Subject: Folding chair for halls and homes

Hello,

Village halls, schools and households keep asking us for spare seating that can be put away after an event. We want a wooden folding chair without arms, stained and varnished, to suit older rooms. We expect to make 20,000 a year.

Folded chairs go on our existing trolleys. A bay is 1,100 mm long and 500 mm wide, and twenty chairs must fit in each metre of its depth, so 50 mm a chair. One person sets out a whole hall, so please keep the mass under 5 kg. Folding should take no tools and no more than 40 N at the seat. A folded chair must stay shut while it is carried.

The seat should be 370 to 490 mm off the floor, at least 300 mm deep, and at least 280 mm wide at its narrowest. It must carry a 110 kg person, also one who perches at the front, and it must never start to fold under a sitter. The back must stand a 400 N push with the feet held.

Expect 300 openings a year for ten years. The chairs move between heated halls and damp, unheated stores, so the wood will swell and shrink.

Our factory cost has to stay below 32 euros, packed.

We are a general chair factory. We have lathes, steam bending, a veneer press, upholstery, spray lines, saws, planers and moulders, CNC routers, drilling jigs and assembly presses. Our suppliers cover tube work, castings, plastic mouldings, plywood, hardwoods and standard hardware.

Please send us a design that we can put into production.

Regards,
Purchasing and product planning

# The design

## What the loads and the trolley ask

A 110 kg sitter weighs 1,080 N. I design for 1,300 N on the seat, also on its front edge alone, and for 450 N on the back. The trolley allows 50 mm of folded thickness, which decides the layout.

## Folding into one plane

| Layout | Folded thickness | Verdict |
|---|---|---|
| Seat folds flat against the frame | 41 mm frame + 34 mm seat = 75 mm | Too thick. To meet 50 mm the uprights could be only 16 mm deep, and 650 N on a front foot, 172 mm ahead of the main pivot, would put 119 MPa in them |
| Crossed legs, leg heads sliding in the seat | One plane | A 10.5 mm groove in a 22 mm seat rail leaves lips under 6 mm |
| Crossed legs, seat sliding in the uprights | One plane | Chosen. The same groove in a 41 mm upright leaves 15 mm on each side |

The long uprights are both front legs and back posts. Short rear legs cross them at a main pivot 270 mm above the floor. The seat hinges on the heads of the rear legs, and a pin on each side of it slides in a groove in the upright.

Folded, both frames lie within the uprights' 41 mm, nail heads aside. The seat's top is 23 mm from the pivot line and the uprights' edge is at 20.5 mm, so the slats stand 2.5 mm proud.

## Setting the stance

The uprights stand at 59° to the floor and the rear legs at 51°. The seat pivot is 190 mm up the leg and the guide pin 201 mm behind it. This slopes the seat 3.7° down to the rear. With 210 mm it would tip forward by almost 1°.

The groove's lower end stops the pin 157 mm above the main pivot. The pin travels 234 mm to fold, with 8 mm of groove to spare. For weight at the front, middle or rear of the seat, the force balance presses the pins down on this stop, so sitting holds the chair open. The least push is about 180 N on each pin, with 1,300 N on the front slat.

A bought steel slide could guide the seat, but that is 40,000 slides a year. The groove is cut in the clamping that the upright needs anyway, so the cost aim settles it.

## Fitting three layers into each side

From the outside in, each side has 22 mm of upright, a 4 mm gap, 22 mm of leg, another 4 mm gap and the seat rail. At 430 mm over the uprights this leaves a 326 mm seat between the legs. Behind the legs the rails sweep out to 376 mm, which also gives the guide pins 47 mm of wood.

## Pivots that carry and rub

The worst case for the seat pivot is 1,300 N on the front slat. Moments about the guide pin give 650 × 253 / 148 = 1,110 N on each side. With a lever of about 8 mm, for the gap and the bearing into the wood, an 8 mm rivet sees about 177 MPa. A 6 mm one would see about 420 MPa, beyond mild steel's yield of roughly 300.

Bolts lose here: an M8 hexagon head is 5.3 mm high, and the seat pivot's head must pass the upright in a 4 mm gap. The rivet's head is 2 mm high.

Each gap holds two plain washers with a wave washer between them. They keep the varnished faces apart, and their friction is meant to keep the folded chair shut.

The same load leaves about 730 N on each guide pin, 710 N of it across the groove. The pin bears over 12 mm: 710 / (12 × 10) = 5.9 MPa, against about 10 for maple across the grain. That is why the groove is 14 mm deep and the uprights are maple.

## Keeping the sides square

A back panel and a crossbar join the uprights, two round stretchers join the legs, and two cross rails join the seat rails. The cross rails also stop the seat rails from rolling, because the pivots and pins hold them outboard of the slats' load.

The crossbar lies flush in the uprights' front edges. Notches in the rear legs close over it and end the fold.

## Wood that swells

A one-piece solid seat would move too much across its width. Eight slats with 2 mm gaps can each swell 2 / 43 = 4.7% before they touch, against some 4% from dry to damp. Gaps of 0.6 mm would close at 1.4%. A moulded veneer shell would also be stable, but it needs press time for each chair, while slats come from planed strip. The back panel is glued only between its nails, 72 mm apart, so its edges can move.

The pivots lack such room. At 4% the 49 mm of wood on a seat rivet gains 2 mm, but its wave washer is flat after 0.3 mm. The 52 mm rail also outgrows its 1 mm of play at the guide washer. The springs need more travel and the pins more play.

## Pieces and how they are made

| Piece | Material | Process and what it asks |
|---|---|---|
| Uprights (2) | Maple | CNC routed, edge holes in a jig; groove and pivot hole in one clamping |
| Rear legs (2) | Oak | CNC routed; both pivot holes in one clamping |
| Seat rails (2) | Maple | Routed and mortised, cross holes in a jig; a gentle sweep avoids short grain |
| Front and rear rails | Maple | Moulded strip, tenons cut, pilots in a jig |
| Back panel | Maple | Planed 15 mm board, bevels and tenons routed |
| Crossbar | Oak | Moulded 35 × 11 mm strip, drilled in a jig |
| Stretchers (2) | Oak | 22 mm dowel, ends turned to 21.4 mm; no shoulders, so they suit the legs' spacing |
| Slats (8) | Oak | Planed 12 mm strip, ends routed, drilled and countersunk |

Mortises are longer than their tenons, so the cutter's round corners stay clear. All wood is stained and varnished before riveting, with the glue faces masked.

Bought parts are 8 mm semi-tubular rivets, M8 plain and wave washers, 10 × 65 mm guide pins with thick washers, wood screws, nails, brads and a punched strap of 30 mm nylon webbing.

## Riveting before gluing

1. Press a guide pin into each seat rail and add its washer.
2. Rivet upright, leg and seat rail together on the bench, one side at a time, while both rivet tails are open to the press.
3. Glue the panel, cross rails and stretchers into the left side, then close with the right side.
4. Glue and screw the crossbar, nail the panel, and shoot a brad into each stretcher end.
5. Screw the pull strap to the back of the rear rail, while the slats are still off.
6. Glue and screw the slats.

## Check against the brief

Four matters stay open and hold up release: what brings a half-open chair to its stop, where the rear feet must stand if the tipping tests ask for a change, how the pivots take up swelling, and what guards fingers. The model that follows has none of these.

| Target | Verdict |
|---|---|
| Folded, 50 mm thick | Met: 44 mm from the slats to the nail heads behind |
| Bay of 1,100 × 500 mm | Met: 975 × 434 mm over the rivet heads |
| Under 5 kg | Not shown: 4.7 kg, worked out from the volumes, is only 6% under, and wood varies more; a sample has to be weighed |
| Seat height 370 to 490 mm | Met: 423 mm at the rear, 445 at the front |
| Seat depth 300 mm | Met: 348 mm |
| Seat width 280 mm | Met: 314 mm across the top at the nose |
| 110 kg sitter, also at the front | To be tested; legs and uprights work out at about 20 MPa |
| Never folds under a sitter | Missed half folded, where only friction resists; met for the open chair, whose pins stay pressed on their stops |
| 400 N on the back, feet held | To be tested; designed for 450 N |
| 40 N to fold | To be tested; estimate up to 37 N, without tools, until swelling binds the pivots |
| Stays shut when carried | To be tested; relies on about 400 N·mm of friction at each pivot, or on a catch if the friction has to come down |
| 3,000 openings, damp stores | Missed in the damp, where the pivots bind; wear to be tested; the slats have room to swell 4.7%, against some 4% from dry to damp |
| 32 euros | Not costed; routed grooves, planed slats and standard hardware serve it, but machine time at 20,000 a year and packing have to be worked out |

Weak spots, which I accept only where no change is called for:

- **Slats:** 1,300 N from a knee on the narrow rear slat gives 1,300 × 272 / 8 / 840 = 53 MPa if the glue fixes its ends. Oak breaks near 95, and a 9 mm slat would see 94, which is why the slats are 12 mm thick. If the glue lets the ends turn, even these see 105 MPa, so a glued rear slat has to be tested at this load, and widened from 35 mm if its ends turn, and this is no step stool. The extra 3 mm costs about 0.25 kg, 2 mm folded and 3 N in folding, which leaves the mass and the folding force to be checked on a sample.
- **Tipping:** with 110 kg in mid-seat, a push of about 320 N on the back tips the chair. The seat's nose also stands 8 mm ahead of the front feet. The middle of the 41 mm front slat is 12 mm behind their toes, and the place 60 mm from the edge where EN 1022 loads a seat is 52 mm behind them, so a percher's weight does not tip it. Both ways of tipping have to be tested to that standard, and the rear feet set further back if the chair goes over backward.
- **Guide pin holes:** with all the weight on the rear slat, the rails' pin holes come close to maple's limit across the grain. They have to be loaded with 1,300 N there, and get thicker pins if they dent.
- **Half folded:** only friction resists, so nobody may sit on the chair then. The friction has to be worked out, together with the feet's drag on a rough floor, so that a half-open chair drops to its stop by itself; if that leaves too little for carrying, a catch must keep it shut.
- **Folding:** the closing legs can pinch fingers. The chair folds by lifting the seat; squeezing the legs together nearly locks it. A pull strap at the middle of the seat's rear edge keeps the lifting hand clear of the legs and of the 36 mm gap that the folded seat leaves under the panel. It reaches 140 mm past the edge, which leaves about 100 mm in front of the panel for the hand. The model shows it tucked under the seat. A hand that lifts the seat itself can still be pinched, so the closing gaps need guards or finger room.
- **Joints:** the stretchers depend on their glue, and the upper panel nails run 11 mm past their pilots. Both need a trial through damp and dry, and the pilots more depth if the maple splits.

design.py (build123d, millimetres) builds the pieces and their assembly, and ends with product, the parts list, where each made piece names the folder of its shop programs. Its other words: bodies: what moves as one, the first standing still; joins: how the copies of a body hold; joints: a tree, each at 0 in the pose drawn; holds_by: the pair that keeps a setting, or hand, or load; lifted: off the floor for this move; stops: copies that meet at the end of a range; loops: pins that close a linkage; order: each copy with the way it comes from, and how far; show: about six seconds of the product at work; set: formed after fitting; along: threaded on before the wire is fixed; seat: steadied by a rider; carries: the load of its use; yearly: how many are made in a year; spec: the ratings, loads, sizes and flows of such a product.

FILE: design.py
"""Hardwood folding chair: two crossed frames, and a slatted seat whose rear pins slide in the uprights."""
from math import asin, atan2, cos, degrees, radians, sin, sqrt

from build123d import *


# Stance and linkage
WIDTH = 430
PIVOT_HEIGHT = 270
UPRIGHT_ANGLE, LEG_ANGLE = 59, 51  # to the floor
CRANK = 190  # main pivot to seat pivot
LINK = 201  # seat pivot to guide pin

# Uprights and rear legs; places along them count from the main pivot
LEG_W, LEG_T = 41, 22
UPRIGHT_TOP, LEG_TOP = 636, 208
END_R, END_BLEND = 28, 6
UPRIGHT_EDGE_R, LEG_EDGE_R = 5, 4
TOE_TRIM = 2
PIVOT_HOLE = 8.5  # running fit on the rivet
GROOVE_W, GROOVE_SPARE = 10.5, 8
GROOVE_DEPTH = 14  # deep enough that the loaded pin leaves no dent

# Back panel, crossbar and stretchers
PANEL_H, PANEL_T, PANEL_BEVEL, PANEL_EDGE_R = 120, 15, 3, 3
PANEL_AT, PANEL_TILT = (560, 1), 7.5
PANEL_NAIL_PITCH = 72
BAR_W, BAR_T, BAR_EDGE_R, BAR_AT = 35, 11, 1.5, -195
NOTCH_L = 48
STRETCHER_D, STRETCHER_AT = 22, (-262, 32)
SOCKET_D, LET_IN = 21.5, 17

# Seat; places along it count forward from the seat pivot
SEAT_REAR, SEAT_FRONT = -274, 74
SWEEP_FROM, SWEEP_TO, SWEEP_BLEND = -124, -12, 30
SEAT_CORNER_R, SEAT_EDGE_R, NOSE_R, NOSE_BEVEL = 6, 1.5, 3, 6
SLATS, SLAT_PITCH, SLAT_GAP, SLAT_T = 8, 45, 2, 12
RAIL_T, CROSS_RAIL_W = 22, 41
RAIL_INSIDE = 136
REAR_RAIL_X = -160  # just ahead of the guide pins
SCREW_Y_REAR, SCREW_Y_FRONT = 160, 147
SINK_D = 9.6
SINK_DEPTH = 2  # of the screw heads
STRAP_W, STRAP_T, STRAP_SCREWS = 30, 2, (-8, 8)
STRAP_RUN, STRAP_TAIL = 92, 40  # from the rear rail back to the seat's edge, and forward again under the rail

# Tenons, width and length; their shoulders space the two sides
PANEL_TENON, FRONT_TENON, REAR_TENON = (88, 17), (27, 22), (CROSS_RAIL_W, 36)
TENON_T, LEAD_IN = 11, 1
MORTISE_R, MORTISE_END = 4.5, 3.7  # a routed mortise runs on until its round corners clear the tenon

# Room for glue and for the cuts' scatter
SPIGOT_PLAY, TENON_PLAY, HOUSING_PLAY = 0.1, 0.2, 0.4
GUIDE_PLAY, END_PLAY = 1, 1  # along the axis

# Hardware
RIVET_HEAD_D, RIVET_HEAD_H = 16, 2  # DIN 6791; low, to pass inside the upright as the chair folds
RIVET_D, RIVET_BORE = 8, 6  # a 6 mm shank would bend under the rated load
RIVET_ROLL_D, RIVET_HOLLOW = 12, 2.5  # the tail as rolled over its washer
WASHER_BORE, WASHER_D, WASHER_T = 8.4, 16, 1.6  # ISO 7089 M8
WAVE_T, WAVE_SET = 0.5, 0.8  # DIN 137 A8, drawn flat; the rivet squeezes it from a free 1.7 to this height
GUIDE_BORE, GUIDE_D, GUIDE_T = 10.5, 25, 4  # DIN 7349 M10
PIN_D, PIN_L, PIN_CHAMFER = 10, 65, 1  # ISO 2338
PIN_HOLE = 9.9  # light drive fit; the floors of hole and groove keep the pin in
SCREW_D, SCREW_HEAD_D, SCREW_HOLE, SCREW_PILOT = 4, 8, 4.2, 2.8
SLAT_SCREW_L, BAR_SCREW_L = 25, 35
NAIL_HEAD_D, NAIL_HEAD_H, NAIL_INSET = 7, 0.6, 7.5
NAIL_D, NAIL_L, NAIL_PILOT, NAIL_PILOT_DEPTH = 2.5, 35, 2, 24
BRAD_D, BRAD_HEAD_D, BRAD_INSET = 1.2, 2, 5  # 18 gauge, shot in without a pilot

# The stack on each side, from the outside in
PIVOT_GAP = WASHER_T + WAVE_SET + WASHER_T
UPRIGHT_INSIDE = WIDTH / 2 - LEG_T
LEG_OUTSIDE = UPRIGHT_INSIDE - PIVOT_GAP
LEG_INSIDE = LEG_OUTSIDE - LEG_T
SEAT_WIDE = UPRIGHT_INSIDE - GUIDE_T - GUIDE_PLAY
SEAT_NARROW = LEG_INSIDE - PIVOT_GAP
RAIL_WIDE, RAIL_NARROW = SEAT_WIDE - RAIL_INSIDE, SEAT_NARROW - RAIL_INSIDE
PIN_ROOT = UPRIGHT_INSIDE + GROOVE_DEPTH - END_PLAY - PIN_L

# The triangle of main pivot, seat pivot and guide pin; the groove's lower end stops the open chair
FOLD = 180 - UPRIGHT_ANGLE - LEG_ANGLE
REACH = CRANK * sin(radians(FOLD))
PIN_AT = CRANK * cos(radians(FOLD)) + sqrt(LINK**2 - REACH**2)
SEAT_SLOPE = degrees(asin(REACH / LINK)) - UPRIGHT_ANGLE
SEAT_SWING = FOLD + UPRIGHT_ANGLE + SEAT_SLOPE
GROOVE_FROM, GROOVE_TO = PIN_AT - PIN_D / 2, CRANK + LINK + PIN_D / 2 + GROOVE_SPARE
UPRIGHT_FOOT = -PIVOT_HEIGHT / sin(radians(UPRIGHT_ANGLE))
LEG_FOOT = -(PIVOT_HEIGHT - END_R) / sin(radians(LEG_ANGLE)) - END_R

# Places of the panel, the slats and their fasteners
SIDES = -1, 1  # the sitter's right and left
PANEL = Pos(*PANEL_AT) * Rot(0, 0, PANEL_TILT)
PANEL_NAILS = [PANEL_AT[0] - PANEL_NAIL_PITCH / 2, PANEL_AT[0] + PANEL_NAIL_PITCH / 2]
PANEL_NAIL_Z = [side * (UPRIGHT_INSIDE + NAIL_INSET) for side in SIDES]
STRETCHER_NAIL_Z = [side * (LEG_INSIDE + BRAD_INSET) for side in SIDES]
BAR_SCREWS = [side * (WIDTH - LEG_T) / 2 for side in SIDES]
SEAMS = [SEAT_FRONT - CROSS_RAIL_W - k * SLAT_PITCH for k in reversed(range(SLATS - 1))]
SLAT_SPANS = list(zip([SEAT_REAR, *SEAMS], [*(x - SLAT_GAP for x in SEAMS), SEAT_FRONT]))
SLAT_X = [(rear + front) / 2 for rear, front in SLAT_SPANS]
SLAT_W = [front - rear for rear, front in SLAT_SPANS]
SCREW_Y = [SCREW_Y_REAR if x < SWEEP_FROM else SCREW_Y_FRONT for x in SLAT_X]
SLAT_SCREWS = [(-y, y) for y in SCREW_Y[:-1]] + [(-SCREW_Y_FRONT, 0, SCREW_Y_FRONT)]
RAIL_SCREWS = [(x, y - RAIL_INSIDE) for x, y in zip(SLAT_X, SCREW_Y)]
FRONT_RAIL_SCREWS = [(0, y) for y in SLAT_SCREWS[7]]
REAR_RAIL_SCREWS = [(SLAT_X[2] - REAR_RAIL_X, y) for y in SLAT_SCREWS[2]]
TENON_SETBACK = (CROSS_RAIL_W - FRONT_TENON[0]) / 2  # keeps the front mortise closed at the side rail's end
COUNTERBORE = SINK_DEPTH - (SINK_D - SCREW_HEAD_D) / 2
RAIL_PILOT_DEPTH = SLAT_SCREW_L + SINK_DEPTH - SLAT_T + END_PLAY
BAR_PILOT_DEPTH = BAR_SCREW_L + END_PLAY
STRAP_PILOT_DEPTH = SLAT_SCREW_L - STRAP_T + END_PLAY
RAIL_BACK = Pos(-CROSS_RAIL_W / 2, 0) * Rot(0, -90, 0)  # on the rear rail's rear face, x up and z to the rear


def on_edge(x, z, edge=1):
    """A place on a leg's front (1) or rear (-1) edge, with its z pointing outward."""
    return Pos(x, edge * LEG_W / 2, z) * Rot(-90 * edge, 0, 0)


def arched_bar(start, end):
    """Side view of a leg with both ends arched."""
    with BuildSketch() as bar:
        with Locations(((start + end) / 2, 0)):
            SlotOverall(end - start, 2 * END_R)
            Rectangle(2 * (end - start), LEG_W, mode=Mode.INTERSECT)
        fillet([v for v in bar.vertices() if abs(v.Y) > LEG_W / 4], END_BLEND)
    return bar.sketch


def seat_plan():
    """Full width behind, swept in at the front to pass between the rear legs."""
    with BuildSketch() as plan:
        with BuildLine():
            Polyline((SEAT_REAR, 0), (SEAT_REAR, SEAT_WIDE), (SWEEP_FROM, SEAT_WIDE))
            TangentArc((SWEEP_TO, SEAT_NARROW), (SWEEP_FROM, SEAT_WIDE), tangent=(-1, 0))
            Polyline((SWEEP_TO, SEAT_NARROW), (SEAT_FRONT, SEAT_NARROW), (SEAT_FRONT, 0))
            mirror(about=Plane.XZ)
        make_face()
        for x, radius in (SEAT_REAR, SEAT_CORNER_R), (SWEEP_FROM, SWEEP_BLEND), (SEAT_FRONT, SEAT_CORNER_R):
            fillet([v for v in plan.vertices() if round(v.X) == x and round(v.Y)], radius)
    return plan.sketch


def mortise(width, length):
    """The room for a tenon, down from z = 0, with a chamfered mouth."""
    long, wide = width + 2 * MORTISE_END, TENON_T + TENON_PLAY
    with BuildPart() as room:
        with BuildSketch():
            RectangleRounded(long + 2 * LEAD_IN, wide + 2 * LEAD_IN, MORTISE_R + LEAD_IN)
        extrude(amount=LEAD_IN, both=True)
        chamfer(room.edges().group_by(Axis.Z)[0], LEAD_IN)
        extrude(room.faces().sort_by(Axis.Z)[0], length + END_PLAY - LEAD_IN)
    return room.part


def make_right_upright():
    """Origin at the pivot on the inner face; x runs up the piece, y to its front edge."""
    floor = Plane.YZ.rotated((0, 0, 90 - UPRIGHT_ANGLE))
    floor.origin = (UPRIGHT_FOOT, 0, 0)
    toe = Plane(floor.origin, z_dir=floor.x_dir).offset(LEG_W / 2 / sin(radians(UPRIGHT_ANGLE)) - TOE_TRIM)
    with BuildPart() as upright:
        extrude(arched_bar(UPRIGHT_FOOT - LEG_W, UPRIGHT_TOP), -LEG_T)
        fillet(upright.edges().filter_by(Plane.XY), UPRIGHT_EDGE_R)
        split(bisect_by=floor)
        split(bisect_by=toe, keep=Keep.BOTTOM)
        Hole(PIVOT_HOLE / 2)
        with BuildSketch(), Locations(((GROOVE_FROM + GROOVE_TO) / 2, 0)):
            SlotOverall(GROOVE_TO - GROOVE_FROM, GROOVE_W)
        extrude(amount=-GROOVE_DEPTH, mode=Mode.SUBTRACT)
        with Locations(PANEL):
            add(mortise(*PANEL_TENON), mode=Mode.SUBTRACT)
        with Locations(on_edge(BAR_AT, -LEG_T / 2)):
            Box(BAR_W + HOUSING_PLAY, LEG_T, 2 * BAR_T, mode=Mode.SUBTRACT)
            Hole(SCREW_PILOT / 2, BAR_PILOT_DEPTH)
        with Locations([on_edge(x, -NAIL_INSET) for x in PANEL_NAILS]):
            Hole(NAIL_PILOT / 2, NAIL_PILOT_DEPTH)
    return upright.part


def make_left_upright():
    return mirror(make_right_upright(), Plane.XY)


def make_back_panel():
    """A solid board, glued only between its nails, so that its edges are free to swell."""
    width, length = PANEL_TENON
    with BuildPart() as panel:
        with BuildSketch() as section:
            Rectangle(PANEL_H, PANEL_T)
            chamfer(section.vertices().group_by(Axis.Y)[-1], PANEL_BEVEL)
            fillet(section.vertices().group_by(Axis.Y)[0], PANEL_EDGE_R)
        extrude(amount=UPRIGHT_INSIDE, both=True)
        Box(width, TENON_T, 2 * (UPRIGHT_INSIDE + length))
        with Locations([PANEL.inverse() * on_edge(x, z) for x in PANEL_NAILS for z in PANEL_NAIL_Z]):
            Hole(NAIL_PILOT / 2)
    return panel.part


def make_crossbar():
    with BuildPart() as bar:
        with BuildSketch(Plane.XZ):
            RectangleRounded(BAR_W, BAR_T, BAR_EDGE_R)
        extrude(amount=WIDTH / 2, both=True)
        with Locations([(0, y, BAR_T / 2) for y in BAR_SCREWS]):
            CounterSinkHole(SCREW_HOLE / 2, SCREW_HEAD_D / 2, counter_sink_angle=90)
    return bar.part


def make_right_leg():
    """Origin at the main pivot on the inner face; the notch closes over the crossbar."""
    with BuildPart() as leg:
        extrude(arched_bar(LEG_FOOT, LEG_TOP), -LEG_T)
        fillet(leg.edges().filter_by(Plane.XY), LEG_EDGE_R)
        with Locations((0, 0), (CRANK, 0)):
            Hole(PIVOT_HOLE / 2)
        with Locations([(x, 0) for x in STRETCHER_AT]):
            Hole(SOCKET_D / 2, LET_IN + END_PLAY)
        with Locations(on_edge(BAR_AT, -LEG_T / 2)):
            Box(NOTCH_L, LEG_T, 2 * BAR_T, mode=Mode.SUBTRACT)
    return leg.part


def make_left_leg():
    return mirror(make_right_leg(), Plane.XY)


def make_stretcher():
    """Its ends are only skimmed to size; with no shoulder to seat, they take whatever spacing the legs have."""
    spigot = SOCKET_D - SPIGOT_PLAY
    with BuildPart() as stretcher:
        with BuildSketch(Plane.XZ):
            Polygon((0, 0), (STRETCHER_D / 2, 0), (STRETCHER_D / 2, LEG_INSIDE - END_PLAY - LEAD_IN),
                    (spigot / 2, LEG_INSIDE - END_PLAY), (spigot / 2, LEG_INSIDE + LET_IN), (0, LEG_INSIDE + LET_IN), align=None)
        revolve(axis=Axis.Z)
        chamfer(stretcher.edges().sort_by(Axis.Z)[-1], LEAD_IN)
        mirror(about=Plane.XY)
    return stretcher.part


def make_left_rail():
    """Origin at the seat pivot on the inner face; it runs under all the slats, with the guide pin in its wide part."""
    with BuildPart() as rail:
        extrude(Pos(0, -RAIL_INSIDE) * seat_plan(), RAIL_T / 2, both=True)
        fillet(rail.edges().group_by(Axis.Z)[0], SEAT_EDGE_R)
        split(bisect_by=Plane.ZX)
        for x, tenon in (SLAT_X[7] - TENON_SETBACK, FRONT_TENON), (REAR_RAIL_X, REAR_TENON):
            with Locations((x, 0)):
                add(mortise(*tenon), rotation=(90, 0, 0), mode=Mode.SUBTRACT)
        with Locations([(x, y, RAIL_T / 2) for x, y in RAIL_SCREWS]):
            Hole(SCREW_PILOT / 2, RAIL_PILOT_DEPTH)
        with Locations(Plane.ZX.offset(RAIL_WIDE)):
            Hole(PIVOT_HOLE / 2)
            with Locations((0, -LINK)):
                Hole(PIN_HOLE / 2, SEAT_WIDE - PIN_ROOT)
    return rail.part


def make_right_rail():
    return mirror(make_left_rail(), Plane.XZ)


def cross_rail(tenon, screws, setback=0):
    """Tenoned between the side rails, where the screws of a slat pin it."""
    width, length = tenon
    with BuildPart() as rail:
        with BuildSketch(Plane.XZ):
            RectangleRounded(CROSS_RAIL_W, RAIL_T, SEAT_EDGE_R)
        extrude(amount=RAIL_INSIDE, both=True)
        with Locations((-setback, 0)):
            Box(width, 2 * (RAIL_INSIDE + length), TENON_T)
        with Locations([(x, y, RAIL_T / 2) for x, y in screws]):
            Hole(SCREW_PILOT / 2, RAIL_PILOT_DEPTH)
    return rail.part


def make_front_rail():
    return cross_rail(FRONT_TENON, FRONT_RAIL_SCREWS, TENON_SETBACK)


def make_rear_rail():
    """Keeps the side rails from rolling inward on their guide pins, and holds the pull strap."""
    with BuildPart() as rail:
        add(cross_rail(REAR_TENON, REAR_RAIL_SCREWS))
        with Locations([RAIL_BACK * Pos(0, y) for y in STRAP_SCREWS]):
            Hole(SCREW_PILOT / 2, STRAP_PILOT_DEPTH)
    return rail.part


def make_pull_strap():
    """Soft webbing, drawn tucked under the seat; origin on the rear rail's rear face, x up and z to the rear."""
    run, tail = RAIL_T / 2 - 1, RAIL_T / 2 + 1
    with BuildPart() as strap:
        with BuildSketch(Plane.XZ):
            Polygon((run, 0), (-run, 0), (-run, STRAP_RUN - STRAP_T), (-tail, STRAP_RUN - STRAP_T),
                    (-tail, -STRAP_TAIL), (-tail - STRAP_T, -STRAP_TAIL), (-tail - STRAP_T, STRAP_RUN),
                    (STRAP_T - run, STRAP_RUN), (STRAP_T - run, STRAP_T), (run, STRAP_T), align=None)
        extrude(amount=STRAP_W / 2, both=True)
        with Locations([(0, y, STRAP_T) for y in STRAP_SCREWS]):
            CounterSinkHole(SCREW_HOLE / 2, SCREW_HEAD_D / 2, counter_sink_angle=90)
    return strap.part


def slat(k, edge_r=SEAT_EDGE_R):
    """Slat k from the rear: its strip of the seat's plan, with sunk screw holes."""
    with BuildPart() as strip:
        extrude(Pos(-SLAT_X[k], 0) * seat_plan(), SLAT_T, dir=(0, 0, -1))
        fillet(strip.edges().group_by(Axis.Z)[-1], edge_r)
        Box(SLAT_W[k], WIDTH, 3 * SLAT_T, mode=Mode.INTERSECT)
        with Locations([(0, y, -COUNTERBORE) for y in SLAT_SCREWS[k]]):
            CounterSinkHole(SCREW_HOLE / 2, SINK_D / 2, counter_sink_angle=90)
    return strip.part


def make_rear_slat():
    return slat(0)


def make_long_slat():
    return slat(1)


def make_shoulder_slat():
    return slat(3)


def make_taper_slat():
    return slat(4)


def make_waist_slat():
    return slat(5)


def make_short_slat():
    return slat(6)


def make_front_slat():
    """Its ends are bevelled, more and more toward the nose."""
    skew = degrees(atan2(NOSE_BEVEL - SEAT_EDGE_R, SLAT_W[7]))
    with BuildPart() as strip:
        add(slat(7, NOSE_R))
        for side in SIDES:
            edge = Pos(-SLAT_W[7] / 2, side * (SEAT_NARROW - SEAT_EDGE_R)) * Rot(0, 0, -side * skew)
            split(bisect_by=Plane(edge * Rot(-side * 45, 0, 0)), keep=Keep.BOTTOM)
    return strip.part


def make_rivet(stack):
    """Semi-tubular, as set: the head stands on z = 0, and the tail is rolled down tight on the sprung stack."""
    grip = stack + WASHER_T
    with BuildPart() as rivet:
        with BuildSketch(Plane.XZ):
            with BuildLine():
                head = TangentArc((0, RIVET_HEAD_H), (RIVET_HEAD_D / 2, 0), tangent=(1, 0))
                roll = TangentArc((RIVET_BORE / 2, -grip), (RIVET_ROLL_D / 2, -grip), tangent=(0, -1))
                Polyline(head @ 1, (RIVET_D / 2, 0), (RIVET_D / 2, -grip), roll @ 1)
                Polyline(head @ 0, (0, RIVET_HOLLOW - grip), (RIVET_BORE / 2, RIVET_HOLLOW - grip), roll @ 0)
            make_face()
        revolve(axis=Axis.Z)
    return rivet.part


def make_washer(bore, outside, thickness):
    with BuildPart() as washer:
        with BuildSketch():
            Circle(outside / 2)
        extrude(amount=thickness)
        Hole(bore / 2)
    return washer.part


def make_guide_pin():
    with BuildPart() as pin:
        Cylinder(PIN_D / 2, PIN_L, align=(Align.CENTER, Align.CENTER, Align.MIN))
        chamfer(pin.edges().filter_by(GeomType.CIRCLE), PIN_CHAMFER)
    return pin.part


def make_screw(length):
    r, head = SCREW_D / 2, SCREW_HEAD_D / 2
    with BuildPart() as screw:
        with BuildSketch(Plane.XZ):
            Polygon((0, 0), (0, -length), (r, 1.2 * SCREW_D - length), (r, r - head), (head, 0), align=None)
        revolve(axis=Axis.Z)
        for turn in 0, 90:  # cross recess
            Box(SCREW_D, SCREW_D / 4, SCREW_D * 0.75, rotation=(0, 0, turn), mode=Mode.SUBTRACT)
    return screw.part


def make_nail(wire_d, head_d):
    r = wire_d / 2
    with BuildPart() as nail:
        with BuildSketch(Plane.XZ):
            Polygon((0, NAIL_HEAD_H), (0, -NAIL_L), (r, wire_d - NAIL_L), (r, 0),
                    (head_d / 2, 0), (head_d / 2, NAIL_HEAD_H), align=None)
        revolve(axis=Axis.Z)
    return nail.part


# The three units in the open chair; in both frames x runs up the legs and z to the sitter's left
FRAME = Pos(0, 0, PIVOT_HEIGHT) * Rot(-90, 0, UPRIGHT_ANGLE - 180)
LEGS = Pos(0, 0, PIVOT_HEIGHT) * Rot(-90, 0, -LEG_ANGLE)
SEAT_PIVOT, GUIDE = LEGS * Pos(CRANK, 0), FRAME * Pos(PIN_AT, 0)
SEAT = Pos(SEAT_PIVOT.position) * Rot(0, -SEAT_SLOPE, 0)
DECK = SEAT * Pos(0, 0, RAIL_T / 2 + SLAT_T)


def both_sides(pivot, half_width):
    """The right and the left place on a pivot's axis, z outward."""
    return [pivot * Rot(turn, 0, 0) * Pos(0, 0, half_width) for turn in (180, 0)]


def copies(name, *numbers):
    return [f"{name}-{n}" for n in numbers]


def pivot_steps(rivet, n, inner, outside):
    """Washers and the inner member slide on while the rivet's tail is straight; the press then rolls it to a stop."""
    stack = [f"Spacer washer-{n + 4}", f"Wave washer-{n}", f"Spacer washer-{n}", inner, f"Clinch washer-{n}"]
    return [{"put": [rivet], "from": outside, "travel": 70}, *({"put": [copy], "from": -outside, "travel": 70} for copy in stack)]


def side_groups(side, n, outside):
    """One side's upright, leg and rail are riveted together on the bench, before anything is glued."""
    return [{"group": f"{side} rail", "steps": [
                {"put": [f"{side} rail-1"]},
                {"put": [f"Guide pin-{n}"], "from": outside, "travel": 60},
                {"put": [f"Guide washer-{n}"], "from": outside, "travel": 30}]},
            {"group": f"{side} side", "steps": [
                {"put": [f"{side} upright-1"]},
                *pivot_steps(f"Main rivet-{n}", n, f"{side} leg-1", outside),
                *pivot_steps(f"Seat rivet-{n}", n + 2, f"@{side} rail", outside)]}]


if __name__ == "__main__":
    stretcher, long_slat, pin = make_stretcher(), make_long_slat(), make_guide_pin()

    main_rivet = make_rivet(WIDTH / 2 - LEG_INSIDE)
    seat_rivet = make_rivet(LEG_OUTSIDE - RAIL_INSIDE)
    washer, wave_washer = make_washer(WASHER_BORE, WASHER_D, WASHER_T), make_washer(WASHER_BORE, WASHER_D, WAVE_T)
    guide_washer = make_washer(GUIDE_BORE, GUIDE_D, GUIDE_T)
    slat_screw, bar_screw = make_screw(SLAT_SCREW_L), make_screw(BAR_SCREW_L)
    panel_nail, stretcher_nail = make_nail(NAIL_D, NAIL_HEAD_D), make_nail(BRAD_D, BRAD_HEAD_D)
    pivot_gaps = both_sides(FRAME, LEG_OUTSIDE) + both_sides(SEAT_PIVOT, SEAT_NARROW)

    assembly = Compound(children=[
        FRAME * Pos(0, 0, -UPRIGHT_INSIDE) * make_right_upright(),  # Right upright-1
        FRAME * Pos(0, 0, UPRIGHT_INSIDE) * make_left_upright(),  # Left upright-1
        FRAME * PANEL * make_back_panel(),  # Back panel-1
        FRAME * on_edge(BAR_AT, 0) * Pos(0, 0, -BAR_T / 2) * make_crossbar(),  # Crossbar-1
        LEGS * Pos(0, 0, -LEG_INSIDE) * make_right_leg(),  # Right leg-1
        LEGS * Pos(0, 0, LEG_INSIDE) * make_left_leg(),  # Left leg-1
        *[LEGS * Pos(x, 0) * stretcher for x in STRETCHER_AT],  # Stretcher
        SEAT * Pos(0, -RAIL_INSIDE) * make_right_rail(),  # Right rail-1
        SEAT * Pos(0, RAIL_INSIDE) * make_left_rail(),  # Left rail-1
        SEAT * Pos(SLAT_X[7], 0) * make_front_rail(),  # Front rail-1
        SEAT * Pos(REAR_RAIL_X, 0) * make_rear_rail(),  # Rear rail-1
        DECK * Pos(SLAT_X[0], 0) * make_rear_slat(),  # Rear slat-1
        *[DECK * Pos(x, 0) * long_slat for x in SLAT_X[1:3]],  # Long slat
        DECK * Pos(SLAT_X[3], 0) * make_shoulder_slat(),  # Shoulder slat-1
        DECK * Pos(SLAT_X[4], 0) * make_taper_slat(),  # Taper slat-1
        DECK * Pos(SLAT_X[5], 0) * make_waist_slat(),  # Waist slat-1
        DECK * Pos(SLAT_X[6], 0) * make_short_slat(),  # Short slat-1
        DECK * Pos(SLAT_X[7], 0) * make_front_slat(),  # Front slat-1
        SEAT * Pos(REAR_RAIL_X, 0) * RAIL_BACK * make_pull_strap(),  # Pull strap-1
        *[DECK * Pos(x, y, -SINK_DEPTH) * slat_screw for x, row in zip(SLAT_X, SLAT_SCREWS) for y in row],  # Slat screw
        *[SEAT * Pos(REAR_RAIL_X, 0) * RAIL_BACK * Pos(0, y, STRAP_T) * slat_screw for y in STRAP_SCREWS],  # Slat screw
        *[FRAME * on_edge(BAR_AT, z) * bar_screw for z in BAR_SCREWS],  # Crossbar screw
        *[FRAME * on_edge(x, z) * panel_nail for x in PANEL_NAILS for z in PANEL_NAIL_Z],  # Panel nail
        # One nail locks each spigot
        *[LEGS * on_edge(x, z, -1) * stretcher_nail for x in STRETCHER_AT for z in STRETCHER_NAIL_Z],  # Stretcher nail
        *[at * main_rivet for at in both_sides(FRAME, WIDTH / 2)],  # Main rivet
        *[at * seat_rivet for at in both_sides(SEAT_PIVOT, LEG_OUTSIDE)],  # Seat rivet
        *[at * washer for at in pivot_gaps],  # Spacer washer
        *[at * Pos(0, 0, WASHER_T) * wave_washer for at in pivot_gaps],  # Wave washer
        *[at * Pos(0, 0, WASHER_T + WAVE_SET) * washer for at in pivot_gaps],  # Spacer washer
        *[at * washer for at in both_sides(FRAME, LEG_INSIDE - WASHER_T)],  # Clinch washer
        *[at * washer for at in both_sides(SEAT_PIVOT, RAIL_INSIDE - WASHER_T)],  # Clinch washer
        *[at * pin for at in both_sides(GUIDE, PIN_ROOT)],  # Guide pin
        *[at * guide_washer for at in both_sides(GUIDE, SEAT_WIDE)],  # Guide washer
    ])

# Both woods take the same stain; the guide pins and the tenons bear on maple, the harder across the grain
WOODS = {"maple": ["Right upright", "Left upright", "Back panel", "Right rail", "Left rail", "Front rail", "Rear rail"],
         "oak": ["Crossbar", "Right leg", "Left leg", "Stretcher", "Rear slat", "Long slat", "Shoulder slat",
                 "Taper slat", "Waist slat", "Short slat", "Front slat"]}
DARK_STEEL = {"material": "steel", "finish": "blackened steel"}
ZINC_STEEL = {"material": "steel", "finish": "zinc steel"}
SLAT_COPIES = ["Rear slat-1", "Long slat-1", "Long slat-2", "Shoulder slat-1",
               "Taper slat-1", "Waist slat-1", "Short slat-1", "Front slat-1"]
SCREW_COPIES = copies("Slat screw", *range(1, 2 * SLATS + 2))
STRAP_SCREW_COPIES = copies("Slat screw", 2 * SLATS + 2, 2 * SLATS + 3)  # the same screws hold the pull strap
# The slats are glued as well as screwed, which fixes their ends against a knee in the middle
GLUED_TO = {"upright": ["Back panel-1", "Crossbar-1"], "leg": copies("Stretcher", 1, 2),
            "rail": ["Front rail-1", "Rear rail-1", *SLAT_COPIES]}
RIGHT, LEFT = Vector(0, -1, 0), Vector(0, 1, 0)
UP_FRAME, FRAME_FRONT, LEG_BACK = FRAME.x_axis.direction, FRAME.y_axis.direction, -LEGS.y_axis.direction
SEAT_UP, SEAT_BACK = SEAT.z_axis.direction, -SEAT.x_axis.direction

product = {
    "name": "Wooden folding chair",
    "yearly": 20000,
    "pieces": {
        **{name: {"folder": name.lower().replace(" ", "_"), "material": wood, "finish": f"#98501c varnished {wood}"}
           for wood, names in WOODS.items() for name in names},
        "Slat screw": {"bought": f"WOOD {SCREW_D}x{SLAT_SCREW_L}", "finish": "blackened steel"},
        "Pull strap": {"bought": f"punched webbing strap {STRAP_W} x {STRAP_T} x 244", "material": "nylon", "finish": "#2a1c12 nylon"},
        "Crossbar screw": {"bought": f"WOOD {SCREW_D}x{BAR_SCREW_L}", "finish": "blackened steel"},
        "Panel nail": {"bought": f"clout nail {NAIL_D} x {NAIL_L}", **DARK_STEEL},
        "Stretcher nail": {"bought": f"brad nail {BRAD_D} x {NAIL_L}", **DARK_STEEL},
        "Main rivet": {"bought": f"semi-tubular rivet DIN 6791 {RIVET_D} x 55", "set": True, **DARK_STEEL},
        "Seat rivet": {"bought": f"semi-tubular rivet DIN 6791 {RIVET_D} x 60", "set": True, **DARK_STEEL},
        "Spacer washer": {"bought": "ISO7089 M8", "finish": "zinc steel"},
        "Wave washer": {"bought": "DIN137 M8", "finish": "zinc steel"},
        "Clinch washer": {"bought": "ISO7089 M8", "finish": "blackened steel"},
        "Guide pin": {"bought": f"ISO2338 {PIN_D}x{PIN_L}", "finish": "zinc steel"},
        "Guide washer": {"bought": "washer DIN 7349 M10", **ZINC_STEEL},
    },
    "bodies": {
        "frame": ["Right upright-1", "Left upright-1", "Back panel-1", "Crossbar-1"],
        "legs": ["Right leg-1", "Left leg-1", *copies("Stretcher", 1, 2), *copies("Stretcher nail", 1, 2, 3, 4),
                 *copies("Seat rivet", 1, 2), *copies("Spacer washer", 1, 2, 7, 8), *copies("Wave washer", 3, 4),
                 *copies("Clinch washer", 3, 4)],
        "seat": ["Right rail-1", "Left rail-1", "Front rail-1", "Rear rail-1", *SLAT_COPIES, *SCREW_COPIES,
                 "Pull strap-1", *STRAP_SCREW_COPIES,
                 *copies("Guide pin", 1, 2), *copies("Guide washer", 1, 2), *copies("Spacer washer", 3, 4)],
    },
    "joins": [  # besides these, the screws and nails bite in the wood
        *[[copy, f"{side} {member}-1", "glue"] for member in GLUED_TO for copy in GLUED_TO[member] for side in ("Right", "Left")],
        ["Guide pin-1", "Right rail-1", "press"], ["Guide pin-2", "Left rail-1", "press"],
    ],
    "joints": [
        # Weight holds it on the open stop; the friction of the four sprung pivots, about 400 N mm each, keeps it shut
        {"name": "fold", "type": "hinge", "on": "frame", "moves": "legs", "at": LEGS.position, "axis": RIGHT,
         "range": [0, FOLD], "lifted": True, "holds_by": ["Wave washer-1", "Spacer washer-1"]},
        {"name": "seat", "type": "hinge", "on": "legs", "moves": "seat", "at": SEAT.position, "axis": LEFT,
         "range": [0, SEAT_SWING], "holds_by": ["Wave washer-3", "Spacer washer-3"]},
    ],
    "loops": [{"between": ["frame", "seat"], "type": "slot", "at": GUIDE.position, "axis": LEFT, "along": UP_FRAME}],
    "stops": [{"joint": "fold", "at": 0, "between": ["Guide pin-1", "Right upright-1"]},
              {"joint": "fold", "at": 0, "between": ["Guide pin-2", "Left upright-1"]},
              {"joint": "fold", "at": FOLD, "between": ["Right leg-1", "Crossbar-1"]},
              {"joint": "fold", "at": FOLD, "between": ["Left leg-1", "Crossbar-1"]}],
    "order": [
        *side_groups("Right", 1, RIGHT),
        *side_groups("Left", 2, LEFT),
        {"put": ["@Left side"]},
        {"put": ["Back panel-1", "Front rail-1", "Rear rail-1", *copies("Stretcher", 1, 2)], "from": RIGHT, "travel": 40},
        {"put": ["@Right side"], "from": RIGHT, "travel": 100},
        {"put": ["Crossbar-1"], "from": FRAME_FRONT, "travel": 20},
        {"put": copies("Crossbar screw", 1, 2) + copies("Panel nail", 1, 2, 3, 4), "from": FRAME_FRONT, "travel": 40},
        {"put": copies("Stretcher nail", 1, 2, 3, 4), "from": LEG_BACK, "travel": 40},
        {"put": ["Pull strap-1"], "from": SEAT_BACK, "travel": 60},
        {"put": STRAP_SCREW_COPIES, "from": SEAT_BACK, "travel": 40},
        {"put": SLAT_COPIES, "from": SEAT_UP, "travel": 20},
        {"put": SCREW_COPIES, "from": SEAT_UP, "travel": 40},
    ],
    "show": [{"move": {"fold": FOLD}, "seconds": 3}, {"move": {"fold": 0}, "seconds": 3}],
    "carries": [{"on": SLAT_COPIES[1:6], "newtons": 1300}],
    "spec": {"size": [None, WIDTH + 2 * RIVET_HEAD_H, 820], "grams": 4700,
             "work": [{"drive": "fold", "by": "hand", "out": "seat", "travel": 130}],
             # The strength ratings of the back and of the seat's front edge, with the chair held from tipping
             "loads": [{"on": "Back panel-1", "newtons": 450, "way": -(FRAME * PANEL).y_axis.direction},
                       {"on": "Front slat-1", "newtons": 1300, "way": [0, 0, -1]}]},
}
